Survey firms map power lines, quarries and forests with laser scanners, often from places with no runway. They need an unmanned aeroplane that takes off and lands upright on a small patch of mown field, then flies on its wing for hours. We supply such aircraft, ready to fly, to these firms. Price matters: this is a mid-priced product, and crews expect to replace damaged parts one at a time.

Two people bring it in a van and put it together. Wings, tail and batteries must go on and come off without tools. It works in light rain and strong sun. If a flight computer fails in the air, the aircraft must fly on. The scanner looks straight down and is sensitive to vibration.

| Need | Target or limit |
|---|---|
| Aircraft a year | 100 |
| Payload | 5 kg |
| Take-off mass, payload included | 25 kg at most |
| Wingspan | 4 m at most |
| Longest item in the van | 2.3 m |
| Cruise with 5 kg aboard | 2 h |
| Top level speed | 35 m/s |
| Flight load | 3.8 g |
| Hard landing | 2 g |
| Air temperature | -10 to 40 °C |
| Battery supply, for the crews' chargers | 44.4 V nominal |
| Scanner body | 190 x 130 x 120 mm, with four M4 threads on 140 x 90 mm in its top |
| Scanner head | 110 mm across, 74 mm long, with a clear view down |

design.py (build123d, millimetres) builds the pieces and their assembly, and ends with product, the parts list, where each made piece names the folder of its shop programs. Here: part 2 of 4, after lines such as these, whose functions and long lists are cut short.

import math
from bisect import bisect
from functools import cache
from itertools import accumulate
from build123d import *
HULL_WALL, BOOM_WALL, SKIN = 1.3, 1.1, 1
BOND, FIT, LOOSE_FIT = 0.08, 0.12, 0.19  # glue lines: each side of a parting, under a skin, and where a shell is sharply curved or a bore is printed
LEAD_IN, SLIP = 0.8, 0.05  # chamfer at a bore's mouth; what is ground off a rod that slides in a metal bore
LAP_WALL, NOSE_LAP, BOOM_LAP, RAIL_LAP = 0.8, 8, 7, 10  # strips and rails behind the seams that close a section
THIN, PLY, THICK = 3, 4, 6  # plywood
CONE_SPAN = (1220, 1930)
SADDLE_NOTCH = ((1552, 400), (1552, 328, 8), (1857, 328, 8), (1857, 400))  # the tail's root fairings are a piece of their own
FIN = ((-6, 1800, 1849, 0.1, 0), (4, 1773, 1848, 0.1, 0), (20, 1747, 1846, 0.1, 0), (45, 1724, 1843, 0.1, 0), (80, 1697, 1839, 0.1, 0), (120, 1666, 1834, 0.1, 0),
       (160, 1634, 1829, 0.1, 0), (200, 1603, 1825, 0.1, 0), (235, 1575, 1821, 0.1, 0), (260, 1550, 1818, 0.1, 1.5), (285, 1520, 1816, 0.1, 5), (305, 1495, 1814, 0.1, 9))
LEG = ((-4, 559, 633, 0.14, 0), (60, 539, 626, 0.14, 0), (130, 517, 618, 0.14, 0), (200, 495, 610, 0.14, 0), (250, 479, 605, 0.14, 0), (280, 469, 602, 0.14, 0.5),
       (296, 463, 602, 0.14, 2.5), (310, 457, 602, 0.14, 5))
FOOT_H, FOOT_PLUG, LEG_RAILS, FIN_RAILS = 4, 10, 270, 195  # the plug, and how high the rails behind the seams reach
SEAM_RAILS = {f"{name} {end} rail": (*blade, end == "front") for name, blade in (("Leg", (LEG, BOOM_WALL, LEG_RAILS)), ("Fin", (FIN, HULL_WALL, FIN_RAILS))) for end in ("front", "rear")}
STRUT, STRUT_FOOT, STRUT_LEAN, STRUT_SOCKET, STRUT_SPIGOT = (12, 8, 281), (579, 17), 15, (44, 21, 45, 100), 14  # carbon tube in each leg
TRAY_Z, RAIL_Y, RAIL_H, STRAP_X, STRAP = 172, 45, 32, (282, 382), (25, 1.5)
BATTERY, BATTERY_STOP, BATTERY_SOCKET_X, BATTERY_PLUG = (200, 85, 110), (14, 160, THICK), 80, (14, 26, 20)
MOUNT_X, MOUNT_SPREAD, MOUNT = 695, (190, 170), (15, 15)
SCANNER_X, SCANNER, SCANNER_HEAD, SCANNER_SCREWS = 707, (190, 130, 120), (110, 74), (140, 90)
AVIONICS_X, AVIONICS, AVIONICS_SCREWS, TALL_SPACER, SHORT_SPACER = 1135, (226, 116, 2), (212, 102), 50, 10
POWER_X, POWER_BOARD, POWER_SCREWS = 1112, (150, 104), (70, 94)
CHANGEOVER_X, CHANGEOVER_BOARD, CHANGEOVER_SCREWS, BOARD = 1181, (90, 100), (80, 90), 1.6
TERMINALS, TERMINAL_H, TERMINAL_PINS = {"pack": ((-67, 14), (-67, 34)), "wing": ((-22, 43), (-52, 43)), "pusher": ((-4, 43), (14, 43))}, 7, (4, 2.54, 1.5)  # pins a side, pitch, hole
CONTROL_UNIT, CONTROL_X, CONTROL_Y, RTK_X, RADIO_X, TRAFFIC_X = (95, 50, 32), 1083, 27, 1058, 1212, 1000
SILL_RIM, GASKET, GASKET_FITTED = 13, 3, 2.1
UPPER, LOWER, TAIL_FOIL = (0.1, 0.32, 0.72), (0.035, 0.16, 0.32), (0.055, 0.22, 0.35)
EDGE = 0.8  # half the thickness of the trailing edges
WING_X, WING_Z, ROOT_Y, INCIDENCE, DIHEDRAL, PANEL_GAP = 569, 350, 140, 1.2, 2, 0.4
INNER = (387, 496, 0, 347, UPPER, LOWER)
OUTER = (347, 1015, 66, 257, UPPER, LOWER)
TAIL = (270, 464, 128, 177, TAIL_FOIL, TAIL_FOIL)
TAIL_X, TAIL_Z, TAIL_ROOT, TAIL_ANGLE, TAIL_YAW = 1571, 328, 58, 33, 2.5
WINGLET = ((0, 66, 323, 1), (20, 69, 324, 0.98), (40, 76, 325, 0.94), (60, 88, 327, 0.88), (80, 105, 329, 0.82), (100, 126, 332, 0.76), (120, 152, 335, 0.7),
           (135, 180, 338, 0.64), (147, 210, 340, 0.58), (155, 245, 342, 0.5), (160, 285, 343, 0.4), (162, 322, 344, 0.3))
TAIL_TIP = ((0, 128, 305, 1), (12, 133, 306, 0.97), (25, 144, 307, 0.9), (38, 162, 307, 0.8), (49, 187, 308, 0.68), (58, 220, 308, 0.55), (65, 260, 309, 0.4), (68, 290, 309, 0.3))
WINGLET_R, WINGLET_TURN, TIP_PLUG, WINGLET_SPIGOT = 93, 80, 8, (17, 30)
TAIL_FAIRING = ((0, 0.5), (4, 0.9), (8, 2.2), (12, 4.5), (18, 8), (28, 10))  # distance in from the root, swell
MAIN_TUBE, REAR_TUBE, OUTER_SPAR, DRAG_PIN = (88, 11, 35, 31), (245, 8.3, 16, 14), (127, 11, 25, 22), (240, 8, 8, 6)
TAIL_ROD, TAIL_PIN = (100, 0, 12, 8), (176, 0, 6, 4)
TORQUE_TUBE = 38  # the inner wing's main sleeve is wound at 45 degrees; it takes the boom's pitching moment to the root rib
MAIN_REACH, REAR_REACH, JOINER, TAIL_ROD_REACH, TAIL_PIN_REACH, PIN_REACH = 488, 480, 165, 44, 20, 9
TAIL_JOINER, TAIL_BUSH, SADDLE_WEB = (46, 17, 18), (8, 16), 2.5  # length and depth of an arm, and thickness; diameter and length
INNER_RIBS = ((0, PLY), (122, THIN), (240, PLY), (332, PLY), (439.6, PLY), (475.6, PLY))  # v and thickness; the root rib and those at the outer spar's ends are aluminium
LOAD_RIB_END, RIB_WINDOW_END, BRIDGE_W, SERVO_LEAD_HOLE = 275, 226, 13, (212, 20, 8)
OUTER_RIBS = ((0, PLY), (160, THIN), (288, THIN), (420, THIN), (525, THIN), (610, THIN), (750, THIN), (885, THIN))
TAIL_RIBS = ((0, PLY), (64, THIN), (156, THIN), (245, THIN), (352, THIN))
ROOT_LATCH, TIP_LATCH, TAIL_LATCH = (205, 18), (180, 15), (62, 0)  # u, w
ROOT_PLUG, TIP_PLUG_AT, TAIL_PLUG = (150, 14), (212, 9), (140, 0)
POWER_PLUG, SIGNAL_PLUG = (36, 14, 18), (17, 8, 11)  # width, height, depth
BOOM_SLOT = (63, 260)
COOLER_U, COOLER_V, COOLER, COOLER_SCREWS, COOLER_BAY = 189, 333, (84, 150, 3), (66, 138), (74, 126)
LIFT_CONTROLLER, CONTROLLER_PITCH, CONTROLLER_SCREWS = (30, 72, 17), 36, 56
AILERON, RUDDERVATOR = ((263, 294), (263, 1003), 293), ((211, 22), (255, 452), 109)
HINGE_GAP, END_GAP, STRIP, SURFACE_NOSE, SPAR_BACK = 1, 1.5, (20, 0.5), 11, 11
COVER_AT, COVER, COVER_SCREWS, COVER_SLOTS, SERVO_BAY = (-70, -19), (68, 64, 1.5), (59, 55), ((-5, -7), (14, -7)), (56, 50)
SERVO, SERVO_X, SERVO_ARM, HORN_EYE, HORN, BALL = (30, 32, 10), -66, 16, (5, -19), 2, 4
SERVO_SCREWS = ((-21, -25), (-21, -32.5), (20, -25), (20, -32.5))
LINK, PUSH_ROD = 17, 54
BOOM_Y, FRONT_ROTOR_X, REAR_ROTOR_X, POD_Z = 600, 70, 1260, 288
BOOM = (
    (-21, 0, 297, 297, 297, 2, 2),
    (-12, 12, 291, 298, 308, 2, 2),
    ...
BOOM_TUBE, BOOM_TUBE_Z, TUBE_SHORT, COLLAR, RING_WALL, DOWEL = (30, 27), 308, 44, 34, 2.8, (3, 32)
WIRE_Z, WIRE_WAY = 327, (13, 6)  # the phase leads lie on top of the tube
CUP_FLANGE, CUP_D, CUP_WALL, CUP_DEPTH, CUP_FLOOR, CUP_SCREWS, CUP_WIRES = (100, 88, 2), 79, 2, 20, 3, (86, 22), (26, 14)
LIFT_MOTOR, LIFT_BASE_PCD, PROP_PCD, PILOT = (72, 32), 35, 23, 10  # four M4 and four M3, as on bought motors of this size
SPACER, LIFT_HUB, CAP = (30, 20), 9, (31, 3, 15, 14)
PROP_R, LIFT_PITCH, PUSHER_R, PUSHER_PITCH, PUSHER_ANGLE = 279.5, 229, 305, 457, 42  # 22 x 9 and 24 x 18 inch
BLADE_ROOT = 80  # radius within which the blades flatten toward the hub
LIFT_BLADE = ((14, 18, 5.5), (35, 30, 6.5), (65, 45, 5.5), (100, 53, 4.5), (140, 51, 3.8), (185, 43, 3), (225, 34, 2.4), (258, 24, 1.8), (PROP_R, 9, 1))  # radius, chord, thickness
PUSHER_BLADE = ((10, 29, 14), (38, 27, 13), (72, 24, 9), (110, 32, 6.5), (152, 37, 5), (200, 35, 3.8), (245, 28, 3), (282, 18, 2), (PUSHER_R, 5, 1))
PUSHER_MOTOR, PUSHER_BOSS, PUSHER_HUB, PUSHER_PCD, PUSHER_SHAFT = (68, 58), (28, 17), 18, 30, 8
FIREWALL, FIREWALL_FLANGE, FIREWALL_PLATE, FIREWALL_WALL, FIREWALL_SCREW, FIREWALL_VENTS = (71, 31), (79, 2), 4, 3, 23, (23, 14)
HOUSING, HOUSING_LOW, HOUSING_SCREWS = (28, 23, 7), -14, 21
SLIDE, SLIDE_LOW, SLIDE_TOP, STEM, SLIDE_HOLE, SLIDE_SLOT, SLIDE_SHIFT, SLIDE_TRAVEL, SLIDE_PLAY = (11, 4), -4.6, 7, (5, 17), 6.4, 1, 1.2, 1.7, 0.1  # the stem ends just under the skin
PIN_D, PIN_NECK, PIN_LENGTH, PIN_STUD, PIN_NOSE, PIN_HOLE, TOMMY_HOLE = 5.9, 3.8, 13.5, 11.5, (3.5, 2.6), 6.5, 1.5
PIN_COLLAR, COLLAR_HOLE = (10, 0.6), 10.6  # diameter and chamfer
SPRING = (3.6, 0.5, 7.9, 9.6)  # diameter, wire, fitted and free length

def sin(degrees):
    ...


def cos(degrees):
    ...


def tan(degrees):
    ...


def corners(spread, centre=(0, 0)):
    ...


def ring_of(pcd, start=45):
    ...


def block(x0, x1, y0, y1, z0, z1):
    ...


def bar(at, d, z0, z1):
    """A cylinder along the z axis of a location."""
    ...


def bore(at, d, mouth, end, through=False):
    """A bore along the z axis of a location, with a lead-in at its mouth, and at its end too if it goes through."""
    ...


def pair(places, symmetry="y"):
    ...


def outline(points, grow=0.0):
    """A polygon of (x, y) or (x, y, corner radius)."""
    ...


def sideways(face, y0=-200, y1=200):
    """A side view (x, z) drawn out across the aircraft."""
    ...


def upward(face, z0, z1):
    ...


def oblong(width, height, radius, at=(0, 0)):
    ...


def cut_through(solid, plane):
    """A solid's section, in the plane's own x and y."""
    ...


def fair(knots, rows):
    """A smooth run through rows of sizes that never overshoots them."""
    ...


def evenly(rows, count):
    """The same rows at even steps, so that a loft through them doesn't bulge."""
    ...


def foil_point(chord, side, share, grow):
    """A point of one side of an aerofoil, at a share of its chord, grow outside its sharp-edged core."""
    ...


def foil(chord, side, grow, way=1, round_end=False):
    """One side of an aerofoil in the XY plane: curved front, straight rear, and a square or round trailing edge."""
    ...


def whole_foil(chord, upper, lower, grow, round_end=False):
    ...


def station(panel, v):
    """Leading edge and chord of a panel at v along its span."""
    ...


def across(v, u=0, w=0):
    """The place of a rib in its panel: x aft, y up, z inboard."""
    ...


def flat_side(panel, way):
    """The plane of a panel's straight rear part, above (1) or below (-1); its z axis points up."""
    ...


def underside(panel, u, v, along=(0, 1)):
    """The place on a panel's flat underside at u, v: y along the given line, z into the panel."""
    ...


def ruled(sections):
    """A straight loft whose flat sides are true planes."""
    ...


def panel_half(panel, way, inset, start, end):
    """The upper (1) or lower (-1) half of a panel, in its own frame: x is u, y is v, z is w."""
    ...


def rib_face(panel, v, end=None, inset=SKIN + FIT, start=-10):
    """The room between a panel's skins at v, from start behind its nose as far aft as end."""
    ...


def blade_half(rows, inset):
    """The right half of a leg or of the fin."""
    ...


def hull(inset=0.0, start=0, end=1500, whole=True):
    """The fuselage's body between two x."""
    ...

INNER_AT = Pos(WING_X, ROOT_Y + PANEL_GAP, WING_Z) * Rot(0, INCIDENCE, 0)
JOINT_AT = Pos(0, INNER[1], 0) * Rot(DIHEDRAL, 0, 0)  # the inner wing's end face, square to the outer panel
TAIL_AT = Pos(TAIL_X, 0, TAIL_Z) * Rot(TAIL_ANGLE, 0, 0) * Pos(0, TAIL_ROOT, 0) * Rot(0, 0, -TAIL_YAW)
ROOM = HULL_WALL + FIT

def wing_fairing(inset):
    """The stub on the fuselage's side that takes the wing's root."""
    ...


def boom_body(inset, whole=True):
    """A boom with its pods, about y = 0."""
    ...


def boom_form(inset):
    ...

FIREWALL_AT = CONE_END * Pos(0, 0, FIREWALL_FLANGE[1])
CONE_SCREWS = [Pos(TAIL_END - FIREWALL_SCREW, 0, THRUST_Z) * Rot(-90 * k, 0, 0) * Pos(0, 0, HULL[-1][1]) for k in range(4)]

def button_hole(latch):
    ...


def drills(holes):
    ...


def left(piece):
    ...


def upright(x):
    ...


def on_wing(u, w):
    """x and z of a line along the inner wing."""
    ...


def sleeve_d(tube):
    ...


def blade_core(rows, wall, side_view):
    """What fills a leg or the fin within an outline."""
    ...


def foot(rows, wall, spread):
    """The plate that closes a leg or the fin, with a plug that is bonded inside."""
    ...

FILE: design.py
def make_seam_rail(name):
    """Bonded into the first half of a leg or of the fin, behind its leading or trailing edge; the second half laps on it."""
    rows, wall, top, front = SEAM_RAILS[name]
    size, low = fair([r[0] for r in rows], rows), FOOT_H + FOOT_PLUG + 1
    heights = [low, *(r[0] for r in rows if low < r[0] < top), top]
    inner = [(size(z)[1] + RAIL_LAP if front else size(z)[2] - 3 - RAIL_LAP, z) for z in heights]
    outer = [(x + RAIL_LAP * (-3 if front else 1), z) for x, z in inner]
    with BuildPart() as part:
        add(blade_core(rows, wall, (*inner, *outer[::-1]) if front else (*outer, *inner[::-1])))
    return part.part


STRUT_AT = Pos(STRUT_FOOT[0], 0, STRUT_FOOT[1]) * Rot(0, -STRUT_LEAN, 0)  # z runs up the leg


def make_foot():
    """The leg's strut stands on its shoulder, round its spigot."""
    shoulder, r = STRUT[0] / 2 - 0.5, STRUT[1] / 2 - LOOSE_FIT
    with BuildPart() as part:
        add(foot(LEG, BOOM_WALL, 2.5))
        add(STRUT_AT * turned((0, -6), (shoulder, -6), (shoulder, 0), (r, 0), (r, STRUT_SPIGOT - LEAD_IN), (r - LEAD_IN, STRUT_SPIGOT), (0, STRUT_SPIGOT)))
    return part.part


def make_skid():
    return foot(FIN, HULL_WALL, 1)


def plate(size, radius, holes, windows=()):
    with BuildPart() as part:
        with BuildSketch():
            RectangleRounded(*size[:2], radius)
            for points, d in holes:
                with Locations(points):
                    Circle(d / 2, mode=Mode.SUBTRACT)
            for face in windows:
                add(face, mode=Mode.SUBTRACT)
        extrude(amount=size[2])
    return part.part


def make_battery_stop():
    return plate(BATTERY_STOP, 2, [])


def make_payload_plate():
    return plate((MOUNT_SPREAD[0] + 24, MOUNT_SPREAD[1] + 24, 3), 10, [(corners(MOUNT_SPREAD), 4.5), (corners(SCANNER_SCREWS, (SCANNER_X - MOUNT_X, 0)), 4.5)],
                 [oblong(110, 100, 16, (SCANNER_X - MOUNT_X, 0)), *(oblong(130, 18, 8, (0, y)) for y in (-73, 73))])


def make_avionics_deck():
    return plate(AVIONICS, 6, [(corners(AVIONICS_SCREWS), 3.4), (corners(CHANGEOVER_SCREWS, (CHANGEOVER_X - AVIONICS_X, 0)), 3.4)], [oblong(60, 70, 8, (CHANGEOVER_X - AVIONICS_X, 0))])


TERMINAL_PLACES = [(x, side * y) for name, poles in TERMINALS.items() for side in (1, -1) if side > 0 or name != "pusher" for x, y in poles]
TERMINAL_GRID = [tuple(at.position)[:2] for at in GridLocations(TERMINAL_PINS[1], TERMINAL_PINS[1], TERMINAL_PINS[0], TERMINAL_PINS[0])]


def make_power_board():
    return plate((*POWER_BOARD, 2), 3, [(corners(POWER_SCREWS), 3.2), ([(x + i, y + j) for x, y in TERMINAL_PLACES for i, j in TERMINAL_GRID], TERMINAL_PINS[2])])


def make_changeover_board():
    return plate((*CHANGEOVER_BOARD, BOARD), 3, [(corners(CHANGEOVER_SCREWS), 3.2)])


def make_damping_pad():
    return plate((CONTROL_UNIT[0] - 6, CONTROL_UNIT[1] - 6, GASKET), 4, [], [oblong(60, 20, 6)])


# ================================================================ wing and tail
SURFACES = {OUTER: AILERON, TAIL: RUDDERVATOR}
TIP_LATCH_AT = JOINT_AT * across(-PLY, *TIP_LATCH)
TAIL_LATCH_AT = TAIL_AT * across(-PANEL_GAP - PLY, *TAIL_LATCH)
COOLER_AT = underside(INNER, COOLER_U, COOLER_V)
COOLER_HOLES = [COOLER_AT * Pos(x, y) for x, y in corners(COOLER_SCREWS)]
BOOM_V = BOOM_Y - ROOT_Y - PANEL_GAP
POST = INNER_RIBS[5][0] - sum(INNER_RIBS[4]) - 2 * BOND  # width of the boom saddle's posts


def hinge_at(panel):
    """The frame of a control surface: on the underside at its hinge's inner end, y along the hinge, z into the panel."""
    (u0, v0), (u1, v1), _ = SURFACES[panel]
    return underside(panel, u0, v0, (u1 - u0, v1 - v0))


def hinge_length(panel):
    return math.dist(*SURFACES[panel][:2])


def horn_at(panel):
    return hinge_at(panel) * Pos(0, SURFACES[panel][2], 0)


def cover_at(panel):
    return horn_at(panel) * Pos(*COVER_AT)


def depth(panel, x, y):
    """Thickness of the panel at x, y of its control surface's frame."""
    top, here = flat_side(panel, 1), Plane(hinge_at(panel))
    return (top.origin - here.from_local_coords((x, y, 0))).dot(top.z_dir) / here.z_dir.dot(top.z_dir)


def surface_chord(panel, y):
    near, far = depth(panel, 0, y), depth(panel, 50, y)
    return 50 * (near - 2 * EDGE) / (near - far)


def seen_from_above(at, points):
    """Points (x, y, z, corner radius) of a frame in a panel, as an outline in the panel's u and v."""
    return outline(tuple((*tuple((at * Pos(*p[:3])).position)[:2], p[3]) for p in points))


def bay(at, size, radius):
    return seen_from_above(at, [(i * size[0] / 2, j * size[1] / 2, 0, radius) for i, j in ((-1, -1), (1, -1), (1, 1), (-1, 1))])


def skin_span(panel, way):
    return panel[1] - (1.4 if panel is INNER and way > 0 else 0)


def skin_cuts(panel, way):
    """What the router takes out of a skin, seen from above."""
    if panel is INNER:
        return [] if way > 0 else [bay(COOLER_AT, COOLER_BAY, 6), oblong(BOOM_SLOT[1] - BOOM_SLOT[0], POST + 0.6, 2.5, (sum(BOOM_SLOT) / 2, BOOM_V))]
    front = 4 if way > 0 else -HINGE_GAP / 2
    ends = (-END_GAP, hinge_length(panel) + END_GAP)
    notch = [(x, y, depth(panel, front, y) * (way > 0), 2.1) for x, y in ((front, ends[0]), (110, ends[0]), (110, ends[1]), (front, ends[1]))]
    return [seen_from_above(hinge_at(panel), notch)] + ([] if way > 0 else [bay(cover_at(panel), SERVO_BAY, 4)])


def skin_holes(panel, way):
    if way > 0:
        return [button_hole(TIP_LATCH_AT)] if panel is INNER else []
    if panel is INNER:
        return [(at * Rot(180, 0, 0), 3.2) for at in COOLER_HOLES]
    return [(cover_at(panel) * Pos(x, y) * Rot(180, 0, 0), 2.4) for x, y in corners(COVER_SCREWS)]


@cache
def make_skin(panel, way):
    """The upper (1) or lower (-1) skin of a right-hand panel."""
    with BuildPart() as part:
        add(panel_half(panel, way, 0, 0, skin_span(panel, way)))
        add(panel_half(panel, way, SKIN, -10, panel[1] + 10), mode=Mode.SUBTRACT)
        add(block(-10, 450, -10, 1100, -BOND, BOND), mode=Mode.SUBTRACT)
        if cuts := [upward(face, -60, 60) for face in skin_cuts(panel, way)] + drills(skin_holes(panel, way)):
            add(cuts, mode=Mode.SUBTRACT)
    return part.part


def nose_at(panel):
    """The frame of a panel's nose strip: at its open side, x along the leading edge, z forward."""
    return Plane((NOSE_LAP, 0, 0), x_dir=(panel[2], panel[1], 0), z_dir=(-panel[1], panel[2], 0)).location


def nose_ends(panel):
    return PLY + 1, math.hypot(*panel[1:3]) - TIP_PLUG - 4


def nose_form(panel, inset):
    sections = [across(v, station(panel, v)[0]) * whole_foil(station(panel, v)[1], *panel[4:], EDGE - inset) for v in (-30, panel[1] + 30)]
    return nose_at(panel).inverse() * ruled(sections)


@cache
def make_nose_strip(panel):
    """Laps the leading edge's seam from inside. It is bonded into the lower skin, the ribs stand against it, and it guides the upper skin."""
    with BuildPart() as part:
        add(block(*nose_ends(panel), -30, 30, 0, 30))
        add(nose_form(panel, SKIN + FIT), mode=Mode.INTERSECT)
        add(nose_form(panel, SKIN + FIT + LAP_WALL), mode=Mode.SUBTRACT)
    return part.part


# ---- ribs. They lie flat: x is u, y is w
def rib(face, thickness, holes=(), windows=(), latch=None):
    with BuildPart() as part:
        with BuildSketch():
            add(face)
            for u, w, d in holes:
                with Locations((u, w)):
                    Circle(d / 2, mode=Mode.SUBTRACT)
            for opening in windows:
                add(opening, mode=Mode.SUBTRACT)
            if latch:
                with Locations(latch):
                    Circle(COLLAR_HOLE / 2, mode=Mode.SUBTRACT)
                    with GridLocations(HOUSING_SCREWS, 1, 2, 1):
                        Circle(1.7, mode=Mode.SUBTRACT)
        extrude(amount=thickness / 2, both=True)
    return part.part


def bonded(tube, sleeve=False):
    return (*tube[:2], (sleeve_d(tube) if sleeve else tube[2]) + 2 * FIT)


def short_face(panel, v, end=None):
    """The outline of a rib that stands against the nose strip."""
    return rib_face(panel, v, end, start=NOSE_LAP + FIT)


def plug_hole(at, size):
    return Pos(*at) * Face.make_rect(size[0] + 2 * BOND, size[1] + 2 * BOND)


def lightening(panel, v, u0, u1, rim=6):
    """A window in a rib that follows the skins."""
    lead, chord = station(panel, v)
    edge = lambda u, way: way * (foil_point(chord, panel[4 if way > 0 else 5], (u - lead) / chord, 0).Y - rim)
    radius = min(4, 0.3 * min(edge(u, 1) - edge(u, -1) for u in (u0, u1)))
    return outline(tuple((u, edge(u, way), radius) for u, way in ((u0, -1), (u1, -1), (u1, 1), (u0, 1))))


@cache
def make_fuselage_rib():
    """Closes the root fairing; it carries the wing's latch and socket."""
    room = cut_through(wing_fairing(HULL_WALL + FIT), Plane(INNER_AT * across(-PANEL_GAP)))
    face = room.intersect(Face.make_rect(1000, 200, Plane((0.95 * INNER[0] - 500, 0, 0)))).faces()[0]
    return sunk(rib(face, PLY, [bonded(MAIN_TUBE, True), bonded(REAR_TUBE, True)], [plug_hole(ROOT_PLUG, POWER_PLUG)], ROOT_LATCH), ROOT_LATCH)


def make_inner_rib(k):
    v, thickness = INNER_RIBS[k]
    holes, windows = [(*MAIN_TUBE[:2], TORQUE_TUBE + 2 * FIT), bonded(REAR_TUBE, True)], [lightening(INNER, v, 20, 58)]
    if k == 0:
        return rib(rib_face(INNER, v + thickness), thickness, holes + [(*ROOT_LATCH, 4.2)], windows + [plug_hole(ROOT_PLUG, POWER_PLUG), lightening(INNER, v, 265, 315, 4.5)])
    if k >= 3:  # the outer panel's sleeve passes at its dihedral
        w = OUTER_SPAR[1] / cos(DIHEDRAL) - (INNER[1] - v - thickness / 2) * tan(DIHEDRAL)
        holes.append((OUTER_SPAR[0], w, sleeve_d(OUTER_SPAR) + 2 * BOND + thickness * tan(DIHEDRAL)))
    if k == 3:  # this rib bridges the controllers
        holes.append(SERVO_LEAD_HOLE)
        windows.append(oblong(COOLER[0] + 2, 60, 8, (COOLER_U, BRIDGE_W - 30)))
    else:
        windows.append(lightening(INNER, v, 120 if k < 3 else 150, RIB_WINDOW_END, 5))
    return rib(short_face(INNER, v + thickness, LOAD_RIB_END if k in (3, 5) else None), thickness, holes, windows)


@cache
def make_joint_rib():
    """Closes the inner wing; it carries the outer panel's latch and socket."""
    holes = [bonded(OUTER_SPAR, True), (*DRAG_PIN[:2], DRAG_PIN[2] + 0.3)]
    return sunk(rib(rib_face(INNER, INNER[1] + 0.5), PLY, holes, [plug_hole(TIP_PLUG_AT, SIGNAL_PLUG)], TIP_LATCH), TIP_LATCH)


def spar_u(panel, v):
    """Where a rib meets the front of the hinge spar."""
    front = Plane(hinge_at(panel) * Pos(-SPAR_BACK - THIN - BOND, 0, 0) * Rot(0, 90, 0))
    return min((front.origin - Vector(0, v, w)).dot(front.z_dir) / front.z_dir.X for w in (-5, depth(panel, -SPAR_BACK, 0) - 5))


def make_outer_rib(k):
    v, thickness = OUTER_RIBS[k]
    if k == 0:
        return rib(rib_face(OUTER, v + thickness), thickness, [bonded(OUTER_SPAR), bonded(DRAG_PIN), (*TIP_LATCH, 4.2)], [plug_hole(TIP_PLUG_AT, SIGNAL_PLUG)])
    end = spar_u(OUTER, v) if v > AILERON[0][1] else None
    return rib(short_face(OUTER, v + thickness, end), thickness, [bonded(OUTER_SPAR)] + [bonded(DRAG_PIN)] * (k == 1), [lightening(OUTER, v, station(OUTER, v)[0] + 20, 104), lightening(OUTER, v, 150, 230)])


def make_tail_rib(k):
    v, thickness = TAIL_RIBS[k]
    if k == 0:
        return rib(rib_face(TAIL, v + thickness), thickness, [bonded(TAIL_ROD), bonded(TAIL_PIN), (*TAIL_LATCH, 4.2)], [plug_hole(TAIL_PLUG, SIGNAL_PLUG)])
    window = lightening(TAIL, v, 120 if k < 4 else 130, 180 + v / 20 if k > 1 else TAIL_PIN[0] - 11, 4.5)
    return rib(short_face(TAIL, v + thickness, spar_u(TAIL, v)), thickness, [bonded(TAIL_ROD)] * (k < 4) + [bonded(TAIL_PIN)] * (k == 1), [window])


def spar_ends(panel):
    return (-2.4 if panel is OUTER else -14, hinge_length(panel) + 1)


def make_hinge_spar(panel):
    """Closes the panel ahead of its control surface. It lies flat: x along the hinge, y into the panel."""
    ends = spar_ends(panel)
    with BuildPart() as part:
        with BuildSketch():
            Polygon(*[(y, SKIN + FIT) for y in ends], *[(y, depth(panel, -SPAR_BACK, y) - SKIN - FIT - 0.03) for y in ends[::-1]], align=None)
        extrude(amount=THIN / 2, both=True)
    return part.part


# ---- control surfaces, in their own frame
def surface_section(panel, y, inset):
    """Across the top shell: a leaning nose, a round shoulder and the flat top."""
    chord, base = surface_chord(panel, y), SKIN
    top = lambda x: depth(panel, x, y) - inset * 1.02
    nose, shoulder = SURFACE_NOSE + inset, SURFACE_NOSE + inset + 0.15 * (top(SURFACE_NOSE) - base)
    tail = [(chord, top(chord)), (chord, base)] if top(chord) > base else [(chord - (base - top(chord)) / (top(chord - 1) - top(chord)), base)]
    return outline(((nose, base), (shoulder, top(shoulder), 3.5 - inset), *tail))


def surface_form(panel, inset, past):
    return ruled([across(y) * surface_section(panel, y, inset).outer_wire() for y in (-past, hinge_length(panel) + past)])


@cache
def make_surface_top(panel):
    with BuildPart() as part:
        add(surface_form(panel, 0, 0))
        add(surface_form(panel, SKIN, 5), mode=Mode.SUBTRACT)
        add(block(-10, 120, -10, 800, -10, SKIN + 2 * BOND), mode=Mode.SUBTRACT)
    return part.part


HORN_TAB = (18, 32, 6.5)  # from x, to x, height


def make_surface_underside(panel):
    length, horn = hinge_length(panel), SURFACES[panel][2]
    with BuildPart() as part:
        with BuildSketch():
            add(outline(((HINGE_GAP / 2, 0, 2), (surface_chord(panel, 0), 0), (surface_chord(panel, length), length), (HINGE_GAP / 2, length, 2))))
            with Locations(((HORN_TAB[0] + HORN_TAB[1]) / 2, horn - HORN / 2)):
                Rectangle(HORN_TAB[1] - HORN_TAB[0] + 0.3, HORN + 2 * BOND, mode=Mode.SUBTRACT)
        extrude(amount=SKIN / 2, both=True)
    return part.part


def surface_rib_y(panel, k):
    """Middle of the inner end rib, the horn's rib and the outer end rib."""
    return (THIN / 2, SURFACES[panel][2] + BOND + THIN / 2, hinge_length(panel) - THIN / 2)[k]


def make_surface_rib(panel, k):
    y = surface_rib_y(panel, k) + THIN / 2
    face = surface_section(panel, y, SKIN + FIT).intersect(Face.make_rect(2 * (surface_chord(panel, y) - 16), 100)).faces()[0]
    return rib(face, THIN)


def make_hinge_strip(panel):  # aramid tape inside the lower skin
    with BuildPart() as part:
        Box(STRIP[0], hinge_length(panel) - 6, STRIP[1])
    return part.part


def make_horn():
    """Lies flat: x aft of the hinge, y into the surface."""
    x0, x1, high = HORN_TAB
    x, y = HORN_EYE
    with BuildPart() as part:
        with BuildSketch():
            add(outline(((x0, high, 1), (x0, 0), (x0 - 6, 0), (x - 5.5, y - 0.5, 3), (x + 1, y - 6.5, 3), (x1 + 6, 0), (x1, 0), (x1, high - 2, 1))))
            with Locations((x0 - 1.1, 0), (x1 + 1.1, 0)):  # the cutter's relief
                Circle(1.1, mode=Mode.SUBTRACT)
            with Locations(HORN_EYE):
                Circle(1.05, mode=Mode.SUBTRACT)
            add(outline(((x0 - 4, -3.5, 1.2), (x + 3, y + 1.5, 1.2), (x1 - 4, -3.5, 1.2))), mode=Mode.SUBTRACT)
        extrude(amount=HORN / 2, both=True)
    return part.part


def make_servo_cover():
    x, y = SERVO_X - COVER_AT[0], -COVER_AT[1]
    with BuildPart() as part:
        with BuildSketch():
            RectangleRounded(*COVER[:2], 3)
            with Locations(corners(COVER_SCREWS)):
                Circle(1.2, mode=Mode.SUBTRACT)
            with Locations([(x + i, y + j) for i, j in SERVO_SCREWS]):
                Circle(1.1, mode=Mode.SUBTRACT)
            with Locations((x, y - 1.25)):
                SlotOverall(25, 4, mode=Mode.SUBTRACT)
            with Locations(COVER_SLOTS):
                SlotOverall(14, 3.2, rotation=90, mode=Mode.SUBTRACT)
        extrude(amount=COVER[2] / 2, both=True)
    return part.part


def bay_frame(size, opening, screws, flange, boss, pilot, height):
    """Bonded inside a lower skin round a bay; it takes the cover's screws."""
    with BuildPart() as part:
        with BuildSketch():
            RectangleRounded(*size[:2], 4)
        extrude(amount=flange)
        with BuildSketch(), Locations(corners(screws)):
            Circle(boss / 2)
        extrude(amount=height)
        with BuildSketch():
            RectangleRounded(*opening, 4)
            with Locations(corners(screws)):
                Circle(pilot / 2)
        extrude(amount=height, mode=Mode.SUBTRACT)
    return part.part


def make_servo_frame():
    return bay_frame(COVER, SERVO_BAY, COVER_SCREWS, 3, 6.5, 1.8, 7.5)


def make_cooler_frame():
    return bay_frame(COOLER, COOLER_BAY, COOLER_SCREWS, 1.6, 8, 2.3, 9.5)


COOLER_FIELD, COOLER_POCKET, COOLER_POCKET_Y = (30, 116, 1), (22, 22, 1.8), 44
CONTROLLER_HOLES = corners((CONTROLLER_PITCH, CONTROLLER_SCREWS))


def make_cooling_plate():
    """Two lift controllers sit on its back; z points into the airflow."""
    with BuildPart() as part:
        with BuildSketch():
            RectangleRounded(*COOLER[:2], 4)
        extrude(amount=COOLER[2])
        with BuildSketch(Plane.XY.offset(COOLER[2])), GridLocations(CONTROLLER_PITCH, 1, 2, 1):
            RectangleRounded(*COOLER_FIELD[:2], 4.5)
        extrude(amount=-COOLER_FIELD[2], mode=Mode.SUBTRACT)
        with BuildSketch(Plane.XY.offset(COOLER[2])), Locations((0, COOLER_POCKET_Y)), GridLocations(CONTROLLER_PITCH, 1, 2, 1):
            RectangleRounded(*COOLER_POCKET[:2], 4.5)
        extrude(amount=-COOLER_POCKET[2], mode=Mode.SUBTRACT)
        with Locations(corners(COOLER_SCREWS) + CONTROLLER_HOLES):
            Hole(1.7)
    return part.part


# ---- tips and tail saddle
def tip(panel, rows, hollow_to, first_window, radius=None):
    """A winglet, which turns up on a radius, or a flat tail tip. It is hollow, with a plug that is bonded into the panel."""
    def section(s, lead, trail, share, wall):
        at = Pos(0, s, 0)
        if radius and s > 0:
            turn = min(math.degrees(s / radius), WINGLET_TURN)
            at = Pos(0, 0, radius) * Rot(turn, 0, 0) * Pos(0, s - radius * math.radians(turn), -radius)
        chord = trail - lead - 22 * wall
        sides = [((side[0] * share * (trail - lead) - wall) / chord, *side[1:]) for side in panel[4:]]
        return at * across(0, lead + 3 * wall) * whole_foil(chord, *sides, 0.3 if wall else EDGE)
    inside = [(2, *rows[0][1:]), *(r for r in rows[1:] if r[0] <= hollow_to)]
    with BuildPart() as part:
        add(Solid.make_loft([section(*r, 0) for r in evenly(rows, 18)]))
        add(across(0) * upward(rib_face(panel, panel[1], inset=SKIN + FIT + 0.04), -1, TIP_PLUG))
        add(Solid.make_loft([section(*r, 0.7) for r in evenly(inside, 14)]), mode=Mode.SUBTRACT)
        lead, chord = station(panel, panel[1])
        add([across(0) * upward(lightening(panel, panel[1], lead + a * chord, lead + b * chord, 2.6), -4, TIP_PLUG + 1) for a, b in (first_window, (0.32, 0.5), (0.52, 0.72))], mode=Mode.SUBTRACT)
    return part.part


@cache
def make_right_winglet():
    """Its spigot slides in the end of the outer spar."""
    axis, (hole, length), r = across(0, *OUTER_SPAR[:2]), WINGLET_SPIGOT, OUTER_SPAR[3] / 2 - LOOSE_FIT
    with BuildPart() as part:
        add(tip(OUTER, WINGLET, 135, (0.06, 0.17), WINGLET_R))
        add(axis * turned((0, TIP_PLUG - 1), (r, TIP_PLUG - 1), (r, TIP_PLUG + length - LEAD_IN), (r - LEAD_IN, TIP_PLUG + length), (0, TIP_PLUG + length)))
        add(bar(axis, hole, -4, TIP_PLUG + length + 1), mode=Mode.SUBTRACT)
    return part.part


@cache
def make_tail_tip():
    return tip(TAIL, TAIL_TIP, 49, (0.08, 0.3))


def tail_fairing(inset, start):
    rows = evenly(((start, TAIL_FAIRING[0][1] + 0.1 * start), *(r for r in TAIL_FAIRING if r[0] > start)), 8)
    chord, thin = TAIL[0] - 23 * inset, inset * 1.1
    side = ((TAIL_FOIL[0] * TAIL[0] - thin) / chord, *TAIL_FOIL[1:])
    return TAIL_AT * Solid.make_loft([across(-d - PANEL_GAP, 2 * inset) * whole_foil(chord, side, side, EDGE + swell, True) for d, swell in rows])


def tail_root(u, w):
    """A place on the face of the tail's right fairing; z points in."""
    return TAIL_AT * across(-PANEL_GAP, u, w)


ROD_ROOT = TAIL_ROOT - TAIL_ROD[0] * sin(TAIL_YAW)  # from the middle of the V to the panel's root, along its rod
JOINER_X = round((TAIL_AT * Pos(TAIL_ROD[0], -ROD_ROOT / 2)).position.X - TAIL_JOINER[2] / 2)
JOINER_AT = upright(JOINER_X).location * Pos(0, TAIL_Z)  # x across, y up, z aft
JOINER_BORES = [JOINER_AT.inverse() * at for at in pair([TAIL_AT * across(TAIL_JOINER[0] - ROD_ROOT, *TAIL_ROD[:2])])]  # their mouths; z points in
JOINER_DEPTH = round(TAIL_ROD_REACH - ROD_ROOT + TAIL_JOINER[0]) + 2


def joiner_outline():
    arm, half = TAIL_JOINER[0], TAIL_JOINER[1] / 2
    side = [(arm * cos(TAIL_ANGLE) - w * sin(TAIL_ANGLE), arm * sin(TAIL_ANGLE) + w * cos(TAIL_ANGLE), 1) for w in (-half, half)]
    return outline(((0, -half / cos(TAIL_ANGLE), 10), *side, (0, half / cos(TAIL_ANGLE), 10), *((-x, y, r) for x, y, r in side[::-1])))


def make_tail_joiner():
    """Takes both tail rods in reamed bores, and carries their bending from one to the other."""
    r, sink = TAIL_ROD[2] / 2, TAIL_ROD[2] / 2 + LEAD_IN
    with BuildPart() as part:
        with BuildSketch():
            add(joiner_outline())
        extrude(amount=TAIL_JOINER[2])
        add([at * turned((0, -1), (sink + 1, -1), (r, LEAD_IN), (r, JOINER_DEPTH), (0, JOINER_DEPTH + r / tan(59))) for at in JOINER_BORES], mode=Mode.SUBTRACT)
    return part.part


def make_tail_saddle():
    """The top of the cone with both root fairings, and a lip that is bonded inside the cone. The joiner is bonded between two of its webs; the front one rings the cone."""
    both = lambda solid: [solid, solid.mirror(Plane.XZ)]
    notch, lap, sill = sideways(outline(SADDLE_NOTCH)), sideways(outline(SADDLE_NOTCH, 6)), SADDLE_NOTCH[1][1]
    pin, front, back = tail_root(*TAIL_PIN[:2]), JOINER_X - LOOSE_FIT - SADDLE_WEB, JOINER_X + TAIL_JOINER[2] + LOOSE_FIT
    web = lambda x, low, room: room.intersect(block(x, x + SADDLE_WEB, -60, 60, low, 400)).solids()[0]
    with BuildPart() as part:
        add(hull(0, *CONE_SPAN).intersect(notch).solids())
        add(hull(ROOM, *CONE_SPAN).intersect(lap).solids())
        add(both(tail_fairing(0, 0)))
        add(hull(ROOM + 1.1, *CONE_SPAN), mode=Mode.SUBTRACT)
        add(both(tail_fairing(1.3, PLY)), mode=Mode.SUBTRACT)
        for x in (front, back, pin.position.X - SADDLE_WEB):
            add([web(x, sill - 6, hull(ROOM + 0.5, *CONE_SPAN)), *both(web(x, sill, tail_fairing(0.6, PLY - 1)))])
        add(web(front, 0, hull(ROOM, *CONE_SPAN)))
        add(upright(front - 1).location * upward(oblong(56, 38, 16, (0, sill - 30)), 0, SADDLE_WEB + 2), mode=Mode.SUBTRACT)
        add(both(bar(pin, TAIL_BUSH[0] + 5, 1, TAIL_PIN_REACH + 3)))
        add([*both(bore(pin, TAIL_BUSH[0] + 2 * LOOSE_FIT, 0, TAIL_BUSH[1])), *both(bar(pin, TAIL_PIN[2] + 1, 1, TAIL_PIN_REACH + 4))], mode=Mode.SUBTRACT)
        add(both(bore(tail_root(*TAIL_ROD[:2]), TAIL_ROD[2] + 0.6, 0, PLY + 1)), mode=Mode.SUBTRACT)
        add(both(bar(tail_root(*TAIL_LATCH), COLLAR_HOLE, -1, PLY + 1)), mode=Mode.SUBTRACT)
        for x in (-HOUSING_SCREWS / 2, HOUSING_SCREWS / 2):
            add(both(bar(tail_root(TAIL_LATCH[0] + x, TAIL_LATCH[1]), 3.4, -1, PLY + 1)), mode=Mode.SUBTRACT)
            add(both(tail_root(TAIL_LATCH[0] + x, TAIL_LATCH[1]) * Pos(0, 0, -1) * Solid.make_cone(SINK / 2 + 1, 1, SINK / 2)), mode=Mode.SUBTRACT)
        add(both(tail_root(0, 0) * upward(plug_hole(TAIL_PLUG, SIGNAL_PLUG), -1, PLY + 1)), mode=Mode.SUBTRACT)
        add(both(bar(*button_hole(TAIL_LATCH_AT), -10, 5)), mode=Mode.SUBTRACT)
    return part.part


# ---- panel latch. Its origin is on the pin's axis at the back of the rib; y is up, z away from the rib
SINK = 6.9  # countersink of an ISO 10642 M3 screw
SPRING_SEAT = SLIDE_LOW - SPRING[2]

def sunk(piece, latch):
    """A rib with the countersinks of its latch's screws; they open on its -z side."""
    with BuildPart() as part:
        add(piece)
        with Locations([Pos(latch[0] + x, latch[1], -PLY / 2) * Rot(180, 0, 0) for x in (-HOUSING_SCREWS / 2, HOUSING_SCREWS / 2)]):
            CounterSinkHole(1.7, SINK / 2, counter_sink_angle=90)
    return part.part


def latch_channel():
    wide, narrow, low = SLIDE[0] / 2 + SLIDE_PLAY, STEM[0] / 2 + SLIDE_PLAY, SLIDE_LOW - SLIDE_TRAVEL
    side = ((narrow, SPRING_SEAT, 1.1), (narrow, low), (wide, low, 1.1), (wide, SLIDE_TOP, 1.1), (narrow, SLIDE_TOP, 1.2), (narrow, SLIDE_TOP + 6))
    return outline((*side, *((-p[0], *p[1:]) for p in side[::-1])))


def make_latch_housing():
    with BuildPart() as part:
        with BuildSketch(), Locations((0, HOUSING_LOW + HOUSING[1] / 2)):
            RectangleRounded(*HOUSING[:2], 3)
        extrude(amount=HOUSING[2])
        add(upward(latch_channel(), 0, SLIDE[1] + 2 * SLIDE_PLAY), mode=Mode.SUBTRACT)
        Hole(PIN_HOLE / 2)
        with GridLocations(HOUSING_SCREWS, 1, 2, 1):
            Hole(1.5)
    return part.part


def make_latch_slide():
    """The lower end of its slot lies in the pin's groove; its stem is the release button. Pressed home, both ends of the slot clear the pin."""
    wide, narrow = SLIDE[0] / 2, STEM[0] / 2
    side = ((wide, SLIDE_LOW, 1.2), (wide, SLIDE_TOP, 1.2), (narrow, SLIDE_TOP, 1.1), (narrow, STEM[1], 2))
    with BuildPart() as part:
        with BuildSketch():
            add(outline((*side, *((-p[0], *p[1:]) for p in side[::-1]))))
            with Locations((0, SLIDE_SHIFT + SLIDE_SLOT / 2)):
                SlotCenterToCenter(SLIDE_SLOT, SLIDE_HOLE, rotation=90, mode=Mode.SUBTRACT)
        extrude(amount=SLIDE[1])
    return part.part


PIN_GROOVE = (PLY - 0.5, PANEL_GAP + PLY + SLIDE[1] + 0.45)  # the slide also drops in when the panel is pushed hard against a thin rib
PIN_RELIEF = (3, 1.6)
TOMMY_AT = Pos(0, 0, (PIN_GROOVE[0] - PIN_COLLAR[1]) / 2) * Rot(0, 90, 0) * Pos(0, 0, PIN_COLLAR[0] / 2)


def make_latch_pin():
    """Its collar bears on the rib at z = 0, with the M4 stud below, the groove and the cone above. A bar through the cross hole holds it while its nut is tightened."""
    r, neck, collar, edge, (nose, point), (g0, g1) = PIN_D / 2, PIN_NECK / 2, PIN_COLLAR[0] / 2, PIN_COLLAR[1], PIN_NOSE, PIN_GROOVE
    with BuildPart() as part:
        add(turned((0, -PIN_STUD), (1.5, -PIN_STUD), (2, 0.5 - PIN_STUD), (2, -PIN_RELIEF[1]), (PIN_RELIEF[0] / 2, -PIN_RELIEF[1]), (PIN_RELIEF[0] / 2, 0), (collar, 0),
                   (collar, g0 - edge), (collar - edge, g0), (neck, g0), (neck, g1), (r, g1), (r, PIN_LENGTH - nose), (point / 2, PIN_LENGTH), (0, PIN_LENGTH)))
        with Locations(TOMMY_AT):
            Hole(TOMMY_HOLE / 2)
    return part.part


def make_latch_spring():
    return tube(SPRING[0], SPRING[0] - 2 * SPRING[1], SPRING[2])


def turned(*profile):
    with BuildPart() as part:
        with BuildSketch(Plane.XZ):
            Polygon(*profile, align=None)
        revolve(axis=Axis.Z)
    return part.part


def tube(d, hole, length):
    with BuildPart() as part:
        with BuildSketch():
            Circle(d / 2)
            Circle(hole / 2, mode=Mode.SUBTRACT)
        extrude(amount=length)
    return part.part


def spar(d, hole, length):
    """A tube with a lead-in at both ends."""
    r, lead = d / 2, min(LEAD_IN, 0.3 * (d - hole))
    return turned((hole / 2, 0), (r - lead, 0), (r, lead), (r, length - lead), (r - lead, length), (hole / 2, length))


def sleeve(d, hole, length, closed=False):
    """A tube that another slides into; its mouths are flared, and an end that is closed has a lead-in of its own."""
    r, lead = hole / 2, min(LEAD_IN, 0.3 * (d - hole))
    end = ((r, 2), (0, 2), (0, 0), (d / 2 - LEAD_IN, 0), (d / 2, LEAD_IN)) if closed else ((r, 2 * lead), (r + lead, 0), (d / 2, 0))
    return turned(*end, (d / 2, length), (r + lead, length), (r, length - 2 * lead))


# ================================================================ booms and drives
def boom_cuts():
    """The undersides of both pods, and the wing's bed."""
    chord = station(INNER, BOOM_V - 26)[1]
    under = [Pos(WING_X, WING_Z) * Rot(0, 0, -INCIDENCE) * e for e in foil(chord, LOWER, EDGE + 0.1, -1)[:2]]
    nose, end = under[0] @ 0, under[1] @ 1 + (under[1] % 1) * 30
    bed = Face(Wire([under[0], *Wire.make_polygon([under[1] @ 0, end, end + Vector(0, 50), Vector(nose.X, end.Y + 50), nose], close=False).edges()]))
    return [bed, *(Pos(x, POD_Z - 25) * Face.make_rect(150, 50) for x in (FRONT_ROTOR_X, REAR_ROTOR_X))]


@cache
def make_right_boom_shell():
    """The right half of either boom, with its pods and leg."""
    with BuildPart() as part:
        add(boom_form(0))
        add(boom_form(BOOM_WALL), mode=Mode.SUBTRACT)
        add(block(-50, 1400, BOND, 100, FOOT_H + FIT, 500), mode=Mode.INTERSECT)
        add([sideways(face) for face in boom_cuts()], mode=Mode.SUBTRACT)
    return part.part


def make_left_boom_shell():
    return left(make_right_boom_shell())


BOOM_AXIS, BOOM_START = Pos(0, 0, BOOM_TUBE_Z) * Rot(0, 90, 0), FRONT_ROTOR_X + TUBE_SHORT + 2
BOOM_R, BOOM_MIDDLE = BOOM[9][1], BOOM[9][3]  # where the boom is round
STRUT_TOP = STRUT_AT * Pos(0, 0, STRUT[2])
# A cross dowel clocks each printed piece on the boom's tube, and sets its place along it
DOWEL_X = {"Front carrier": BOOM_START + 24, "Leg socket": round(STRUT_TOP.position.X) + 35, "Boom saddle": round(on_wing(*MAIN_TUBE[:2])[0]), "Rear carrier": REAR_ROTOR_X - TUBE_SHORT - 26}
DOWEL_HOLE, TUBE_BORE = DOWEL[0] + 0.1, BOOM_TUBE[0] + 2 * LOOSE_FIT


def dowel_at(piece):
    """The middle of a piece's dowel; z runs along it."""
    return across(0, DOWEL_X[piece], BOOM_TUBE_Z)


def dowel_hole(piece):
    return bar(dowel_at(piece), DOWEL_HOLE, -COLLAR, COLLAR)


def make_boom_tube():
    with BuildPart() as part:
        add(spar(*TUBES["Boom tube"]))
        add([(BOOM_AXIS * Pos(0, 0, BOOM_START)).inverse() * dowel_hole(piece) for piece in DOWEL_X], mode=Mode.SUBTRACT)
    return part.part


def boom_core(inset, x0, x1):
    return bar(Rot(0, 90, 0), 2 * (BOOM_R - inset), x0, x1)


def make_boom_strip(length):
    """Laps a boom's seam from inside. It is bonded into the first shell, and guides the second."""
    with BuildPart() as part:
        add(boom_core(BOOM_WALL + FIT, 0, length))
        add(boom_core(BOOM_WALL + FIT + LAP_WALL, 0, length), mode=Mode.SUBTRACT)
        add(block(0, length, -BOOM_LAP, BOOM_LAP, 0, BOOM_R), mode=Mode.INTERSECT)
    return part.part


def wire_way(x0, x1):
    return Pos(0, 0, WIRE_Z + 0.5) * Rot(0, 90, 0) * upward(oblong(*WIRE_WAY[::-1], 2.5), x0, x1)


def make_boom_saddle():
    """Bonded on the boom's tube and across the shells' lower seam. Its posts stand between two ribs, and ring the main and the rear sleeve."""
    rings = [(*on_wing(*MAIN_TUBE[:2]), TORQUE_TUBE), (*on_wing(*REAR_TUBE[:2]), sleeve_d(REAR_TUBE))]
    front, back = rings[0][0], rings[1][0]
    ends = front - 34, back + 20
    with BuildPart() as part:
        add(bar(BOOM_AXIS, COLLAR, *ends))
        add(boom_body(BOOM_WALL + FIT).intersect(block(ends[0] + 2, ends[1] - 2, -BOOM_LAP, BOOM_LAP, 0, BOOM_TUBE_Z)).solids())
        with BuildSketch(Plane.XZ):
            for x, z, d in rings:
                with Locations((x, z)):
                    Circle(d / 2 + RING_WALL)
                    Rectangle(d + 2 * RING_WALL, z - BOOM_TUBE_Z, align=(Align.CENTER, Align.MAX))
        extrude(amount=POST / 2, both=True)
        add([bore(across(0, x, z), d + 2 * LOOSE_FIT, -POST / 2, POST / 2, True) for x, z, d in rings], mode=Mode.SUBTRACT)
        add([bore(BOOM_AXIS, TUBE_BORE, *ends, True), dowel_hole("Boom saddle"), wire_way(0, 1000), block(front + 34, back - 22, -20, 20, BOOM_TUBE_Z + 4, 400)], mode=Mode.SUBTRACT)
    return part.part


def make_leg_socket():
    """A tee that is bonded on the boom's tube and into the top of the leg; it takes the leg's strut."""
    width, thick, deep, length = STRUT_SOCKET
    ends = STRUT_TOP.position.X - length / 2, STRUT_TOP.position.X + length / 2
    plug = blade_half(LEG, BOOM_WALL + LOOSE_FIT).intersect(STRUT_TOP * block(-width / 2, width / 2, -1, thick / 2, -deep, 10)).solids()[0]
    with BuildPart() as part:
        add(bar(BOOM_AXIS, COLLAR, *ends))
        add([plug, plug.mirror(Plane.XZ)])
        add([bore(BOOM_AXIS, TUBE_BORE, *ends, True), dowel_hole("Leg socket"), wire_way(0, 1000), bore(STRUT_TOP, STRUT[0] + 2 * LOOSE_FIT, -deep, 0)], mode=Mode.SUBTRACT)
    return part.part


def carrier(name, x, way):
    """Bonded into a pod and onto the end of the tube; the motor cup is screwed to it."""
    span, mouth = lambda a, b: sorted((x + way * a, x + way * b)), TUBE_SHORT + 48
    with BuildPart() as part:
        add([block(*span(-51, 44), -60, 60, POD_Z + BOND, POD_Z + 13), block(*span(28, 50), -60, 60, POD_Z + BOND, WIRE_Z - 4)])
        add(bar(BOOM_AXIS, COLLAR, *span(36, mouth)))
        add(boom_body(BOOM_WALL + FIT), mode=Mode.INTERSECT)
        add([bar(Pos(x, 0), CUP_D + 0.6, 0, 400), bore(BOOM_AXIS, TUBE_BORE, x + way * mouth, x + way * (TUBE_SHORT + 1.5)), dowel_hole(name)], mode=Mode.SUBTRACT)
        add([bar(Pos(i, j, POD_Z), d, 0, z) for i, j in corners(CUP_SCREWS, (x, 0)) for d, z in ((4, 4.6), (3.2, 7.5))], mode=Mode.SUBTRACT)
    return part.part


def make_front_carrier():
    return carrier("Front carrier", FRONT_ROTOR_X, 1)


def make_rear_carrier():
    return carrier("Rear carrier", REAR_ROTOR_X, -1)


def make_motor_cup():
    """Its oval flange closes the pod at z = 0; the motor hangs from its floor."""
    with BuildPart() as part:
        with BuildSketch():
            Ellipse(CUP_FLANGE[0] / 2, CUP_FLANGE[1] / 2)
        extrude(amount=-CUP_FLANGE[2])
        with BuildSketch():
            Circle(CUP_D / 2)
        extrude(amount=CUP_DEPTH + CUP_FLOOR)
        with BuildSketch(Plane.XY.offset(CUP_DEPTH)):
            Circle(CUP_D / 2 - CUP_WALL)
        extrude(amount=-CUP_DEPTH - CUP_FLANGE[2], mode=Mode.SUBTRACT)
        for points, d in ((corners(CUP_SCREWS), 3.4), (ring_of(LIFT_BASE_PCD), 4.5), (ring_of(2 * CUP_WIRES[0], 0), CUP_WIRES[1]), ([(0, 0)], CUP_WIRES[1])):
            with Locations(points):
                Hole(d / 2)
    return part.part


SPIGOT, RECESS = 6, 3.5


def make_propeller_spacer():
    """z runs from the motor's bell to the propeller. It sits on the bell's pilot, and its spigot centres the propeller."""
    r, pilot, end = SPACER[0] / 2, PILOT / 2, SPACER[1] + SPIGOT
    with BuildPart() as part:
        add(turned((3, RECESS), (pilot, RECESS), (pilot, 0), (r - 0.5, 0), (r, 0.5), (r, SPACER[1] - 0.5), (r - 0.5, SPACER[1]), (pilot - 0.02, SPACER[1]),
                   (pilot - 0.02, end - 0.5), (pilot - 0.52, end), (3, end)))
        with Locations(ring_of(PROP_PCD)):
            Hole(1.6)
    return part.part


def make_propeller_cap():
    flange, thickness, knob, height = CAP
    with BuildPart() as part:
        add(turned((0, 0), (flange / 2, 0), (flange / 2, thickness - 0.5), (flange / 2 - 0.5, thickness), (knob / 2, thickness), (knob / 2, thickness + height - 2.5),
                   (knob / 2 - 2.5, thickness + height), (0, thickness + height)))
        with Locations(ring_of(PROP_PCD)):
            Hole(1.6)
    return part.part


def make_firewall():
    """A cup in the end of the cone, whose flange takes the thrust; z = 0 is the motor's face."""
    r, length, rim, flange = FIREWALL[0] / 2, FIREWALL[1], FIREWALL_FLANGE[0] / 2, FIREWALL_FLANGE[1]
    with BuildPart() as part:
        add(turned((10, 0), (rim, 0), (rim, -flange), (r, -flange), (r, LEAD_IN - length), (r - LEAD_IN, -length), (r - FIREWALL_WALL, -length), (r - FIREWALL_WALL, -FIREWALL_PLATE),
                   (10, -FIREWALL_PLATE)))
        for points, d in ((ring_of(PUSHER_PCD), 4.5), (ring_of(2 * FIREWALL_VENTS[0], 0), FIREWALL_VENTS[1])):
            with Locations(points):
                Hole(d / 2)
        add([bar(FIREWALL_AT.inverse() * at, 3, -10, 0) for at in CONE_SCREWS], mode=Mode.SUBTRACT)
    return part.part


# ================================================================ bought parts, drawn to their catalogue sizes
FOOTED = (Align.CENTER, Align.CENTER, Align.MIN)
# head diameter and height, key
HEADS = {"ISO4762": {2: (3.8, 2, 1.5), 3: (5.5, 3, 2.5), 4: (7, 4, 3)}, "ISO7380": {3: (5.7, 1.65, 2), 4: (7.6, 2.2, 2.5)}, "ISO7045": {2: (4, 1.6, 0)},
         "TAPPING": {2.2: (4.2, 1.8, 0), 2.9: (5.5, 2.4, 0)}, "ISO10642": {3: (6.72, 1.86, 2)}}


@cache
def screw(standard, d, length):
    """Its head bears at z = 0 and its shank points down."""
    head, high, key = HEADS[standard][d]
    point = 0.8 * d if standard == "TAPPING" else 0.12 * d
    shank = [(0, -length), (d * (0.1 if standard == "TAPPING" else 0.38), -length), (d / 2, point - length)]
    top = {"ISO4762": [(d / 2, 0), (head / 2, 0), (head / 2, 0.9 * high), (0.45 * head, high), (0, high)],
           "ISO10642": [(d / 2, -high), (head / 2, 0), (0, 0)]}.get(standard, [(d / 2, 0), (head / 2, 0), (head / 2, high * (0.15 if key else 0.5)), (0.4 * head, high * (0.6 if key else 0.85)), (0.24 * head, high), (0, high)])
    with BuildPart() as part:
        add(turned(*shank, *top))
        with BuildSketch(Plane.XY.offset(top[-1][1])):
            if key:
                RegularPolygon(key / 2, 6, major_radius=False)
            else:
                Rectangle(0.5 * head, 0.12 * head)
                Rectangle(0.12 * head, 0.5 * head)
        extrude(amount=-0.55 * high, mode=Mode.SUBTRACT)
    return part.part


@cache
def nut(d, flats, height, collar=0.0):
    with BuildPart() as part:
        with BuildSketch():
            RegularPolygon(flats / 2, 6, major_radius=False)
        extrude(amount=height)
        if collar:
            Cylinder(0.47 * flats, height + collar, align=FOOTED)
        Hole(d / 2)
    return part.part


def case(size, radius=3, holes=(), d=3, deep=6):
    """A boxed unit that stands on z = 0, with tapped holes in its base."""
    with BuildPart() as part:
        with BuildSketch():
            RectangleRounded(*size[:2], radius)
        extrude(amount=size[2])
        chamfer(part.edges().group_by(Axis.Z)[-1], 1)
        for x, y in holes:
            add(bar(Pos(x, y), d, 0, deep), mode=Mode.SUBTRACT)
    return part.part


def tapped(points, d, z0, z1):
    pitch = {2: 0.4, 3: 0.5, 4: 0.7}[d]
    return [{"male": False, "d": d, "pitch": pitch, "from": [x, y, z0], "to": [x, y, z1]} for x, y in points]


def stud(d, pitch, z0, z1):
    return [{"male": True, "d": d, "pitch": pitch, "from": [0, 0, z0], "to": [0, 0, z1]}]


def stator(base_d, base_h, pcd, windows, stack_d, stack, teeth, shaft):
    """Base, bearing tube and wound stack of an outrunner; z runs from the mounting face toward the bell. Leads and air pass through the base between its four arms."""
    with BuildPart() as part:
        Cylinder(base_d / 2, base_h, align=FOOTED)
        with Locations(ring_of(2 * windows[0], 0)):
            Hole(windows[1] / 2)
        Cylinder(12, stack[1], align=FOOTED)
        with BuildSketch(Plane.XY.offset(stack[0])):
            Circle(stack_d / 2)
            with PolarLocations(stack_d / 2 - 4, teeth):
                Rectangle(12, 2, mode=Mode.SUBTRACT)
        extrude(amount=stack[1] - stack[0])
        Hole(shaft / 2 + 0.04)
        add([bar(Pos(), 19, 0, 2.05), *(bar(Pos(x, y), 4, 0, base_h) for x, y in ring_of(pcd))], mode=Mode.SUBTRACT)
    return part.part


def bell(d, z0, z1, inside, floor, shaft, vents):
    """Bell with its magnets, shaft and retaining collar."""
    with BuildPart() as part:
        add(turned((0, 0.5), (shaft / 2 + 2, 0.5), (shaft / 2 + 2, 2), (shaft / 2, 2), (shaft / 2, floor), (16, floor), (20, z1 - 2.5), (inside / 2, z1 - 2.5), (inside / 2, z0),
                   (d / 2, z0), (d / 2, z1 - 2), (d / 2 - 2, z1), (0, z1)))
        with Locations((0, 0, z1)), PolarLocations(d / 2 - 10, vents):
            Cylinder(3.5, 8, mode=Mode.SUBTRACT)
    return part.part


BELL_BOSS, LIFT_WINDING, PUSHER_WINDING = 9.5, 8, 14


def make_lift_stator():
    return stator(64, 5.5, LIFT_BASE_PCD, CUP_WIRES, 64, (LIFT_WINDING, LIFT_MOTOR[1] - BELL_BOSS - 0.05), 24, 10)


def make_lift_rotor():
    d, length = LIFT_MOTOR
    with BuildPart() as part:
        add(bell(d, 6.5, length, 65, length - BELL_BOSS, 10, 8))
        add(bar(Pos(), PILOT - 0.04, length, length + RECESS - 0.5))
        add([bar(Pos(x, y), 3, length - BELL_BOSS + 0.5, length) for x, y in ring_of(PROP_PCD)], mode=Mode.SUBTRACT)
    return part.part


PUSHER_SEAT = PUSHER_MOTOR[1] + PUSHER_BOSS[1]
PUSHER_STUD = PUSHER_SEAT + PUSHER_HUB + 15


def make_pusher_stator():
    with BuildPart() as part:
        add(stator(PUSHER_MOTOR[0], 11, PUSHER_PCD, FIREWALL_VENTS, 58, (PUSHER_WINDING, PUSHER_MOTOR[1] - 8.05), 12, 10))
        with Locations((0, 0, 5.5)), PolarLocations(PUSHER_MOTOR[0] / 2, 10):
            Box(8, 12, 4, mode=Mode.SUBTRACT)
    return part.part


def make_pusher_rotor():
    with BuildPart() as part:
        add(bell(PUSHER_MOTOR[0], 12, PUSHER_MOTOR[1], 59, PUSHER_MOTOR[1] - 8, 10, 6))
        add([bar(Pos(), PUSHER_BOSS[0], PUSHER_MOTOR[1] - 1, PUSHER_SEAT), bar(Pos(), PUSHER_SHAFT, PUSHER_SEAT - 1, PUSHER_STUD)])
    return part.part


def propeller(rows, pitch, hand, hub, height, hole, screws=()):
    """Two twisted blades along x. It blows toward +z; a right-hand one (1) does so when it turns clockwise, seen from there."""
    sections = []
    for r, chord, thickness in evenly(rows, 14):
        angle = math.degrees(math.atan(pitch / (2 * math.pi * r))) * min(1, 0.1 + (r / BLADE_ROOT) ** 2)
        thickness = min(thickness, height - 2.5)
        wire = Pos(-0.45 * chord, 0) * whole_foil(chord, (0.6 * thickness / chord, 0.33, 0.7), (0.3 * thickness / chord, 0.25, 0.7), 0.25)
        sections.append(Plane((r, 0, height / 2), x_dir=(0, -1, 0), z_dir=(1, 0, 0)).location * Rot(0, 0, -angle) * wire)
    blade = Solid.make_loft(sections)
    blade = blade.mirror(Plane.XZ) if hand > 0 else blade
    with BuildPart() as part:
        Cylinder(hub / 2, height, align=FOOTED, rotation=(0, 0, 90))
        add([blade, Rot(0, 0, 180) * blade])
        Hole(hole / 2)
        for x, y in screws:
            add(bar(Pos(x, y), 3.2, -1, height + 1), mode=Mode.SUBTRACT)
    return part.part


def make_lift_propeller(hand):
    return propeller(LIFT_BLADE, LIFT_PITCH, hand, 36, LIFT_HUB, PILOT + 0.02, ring_of(PROP_PCD))


def make_pusher_propeller():
    return propeller(PUSHER_BLADE, PUSHER_PITCH, -1, 44, PUSHER_HUB, PUSHER_SHAFT + 0.05)


def make_servo_case():
    """A thin wing servo, lying flat; its output's axis is y, and its arm's outer face y = 0."""
    (length, high, thick), (x0, y0), (x1, y1) = SERVO, SERVO_SCREWS[0], SERVO_SCREWS[-1]
    with BuildPart() as part:
        add(block(-length / 2, length / 2, -high - 4, -4, -thick / 2, thick / 2))
        add(block(x0 - 2.5, x1 + 2.5, y1 - 2.5, y0 + 2.5, -thick / 2, thick / 2))
        add([bar(Pos(x, y), 2, -thick, thick) for x, y in SERVO_SCREWS], mode=Mode.SUBTRACT)
        add([bar(across(0), 6.06, 3, 10), bar(across(0), 8.5, 9.95, 12.05)], mode=Mode.SUBTRACT)
    return part.part


def make_servo_output():
    """The splined shaft with its arm, which hangs along -z."""
    with BuildPart() as part:
        add(across(0) * upward(outline(((-4.4, 4.4, 3.5), (-2.8, -SERVO_ARM - 3, 2.4), (2.8, -SERVO_ARM - 3, 2.4), (4.4, 4.4, 3.5))), 0, 2.5))
        add([bar(across(0), 8, 2, 3.95), bar(across(0), 6, 3, 11), bar(across(0), 8, 10, 12)])
        add(bar(across(0, 0, -SERVO_ARM), 2, -1, 4), mode=Mode.SUBTRACT)
    return part.part


def make_link_ball():
    with BuildPart() as part:
        Sphere(2.4)
        Cylinder(1.8, BALL)
        Box(6, 6, BALL, mode=Mode.INTERSECT)
        Hole(1.02)
    return part.part


def make_link_eye():
    """An M3 ball link; its shank runs along x."""
    with BuildPart() as part:
        Cylinder(3.8, 2.6)
        add([block(2, 7, -2, 2, -1.3, 1.3), bar(Rot(0, 90, 0), 5, 7, LINK)])
        Sphere(2.43, mode=Mode.SUBTRACT)
        add(bar(Rot(0, 90, 0), 3, 8, LINK), mode=Mode.SUBTRACT)
    return part.part


def connector(size, male):
    """Half of a blind-mate connector. z = 0 is the rib's outer face; the body runs back along +z, with a flange behind the rib."""
    width, height, deep = size
    with BuildPart() as part:
        Box(width, height, deep, align=FOOTED)
        add(block(-width / 2 - 2.5, width / 2 + 2.5, -height / 2 - 1.5, height / 2 + 1.5, PLY, PLY + 1.5))
        with BuildSketch():
            add(outline(((3.5 - width / 2, 1.6 - height / 2), (width / 2 - 3.5, 1.6 - height / 2), (width / 2 - 2, height / 2 - 1.6), (2 - width / 2, height / 2 - 1.6)), -0.2 if male else 0))
        extrude(amount=6.5, dir=(0, 0, -1 if male else 1), mode=Mode.ADD if male else Mode.SUBTRACT)
        end = part.faces().sort_by(Axis.Z)[0]
        chamfer((end.outer_wire() if male else end.inner_wires()[0]).edges(), LEAD_IN)
    return part.part


BATTERY_SOCKET = (BATTERY_SOCKET_X, 0, BATTERY[2])  # on top, under the open hatch


def make_battery():
    with BuildPart() as part:
        Box(*BATTERY, align=FOOTED)
        fillet(part.edges().filter_by(Axis.X), 4)
        with Locations(BATTERY_SOCKET):
            Box(10, 22, 20, mode=Mode.SUBTRACT)
    return part.part


def make_battery_plug():
    """Its grip stands on z = 0 and pulls straight up; its leads leave aft."""
    with BuildPart() as part:
        Box(10.04, 22.04, 19)
        chamfer(part.edges().group_by(Axis.Z)[0], LEAD_IN)
        Box(*BATTERY_PLUG, align=FOOTED)
    return part.part


def strap(width, high):
    """Runs round a load and under its shelf."""
    with BuildPart() as part:
        with BuildSketch(Plane.YZ), Locations((0, high / 2)):
            RectangleRounded(width + 2 * STRAP[1], high + 2 * STRAP[1], STRAP[1] + 0.5)
            RectangleRounded(width, high, 0.5, mode=Mode.SUBTRACT)
        extrude(amount=STRAP[0] / 2, both=True)
    return part.part
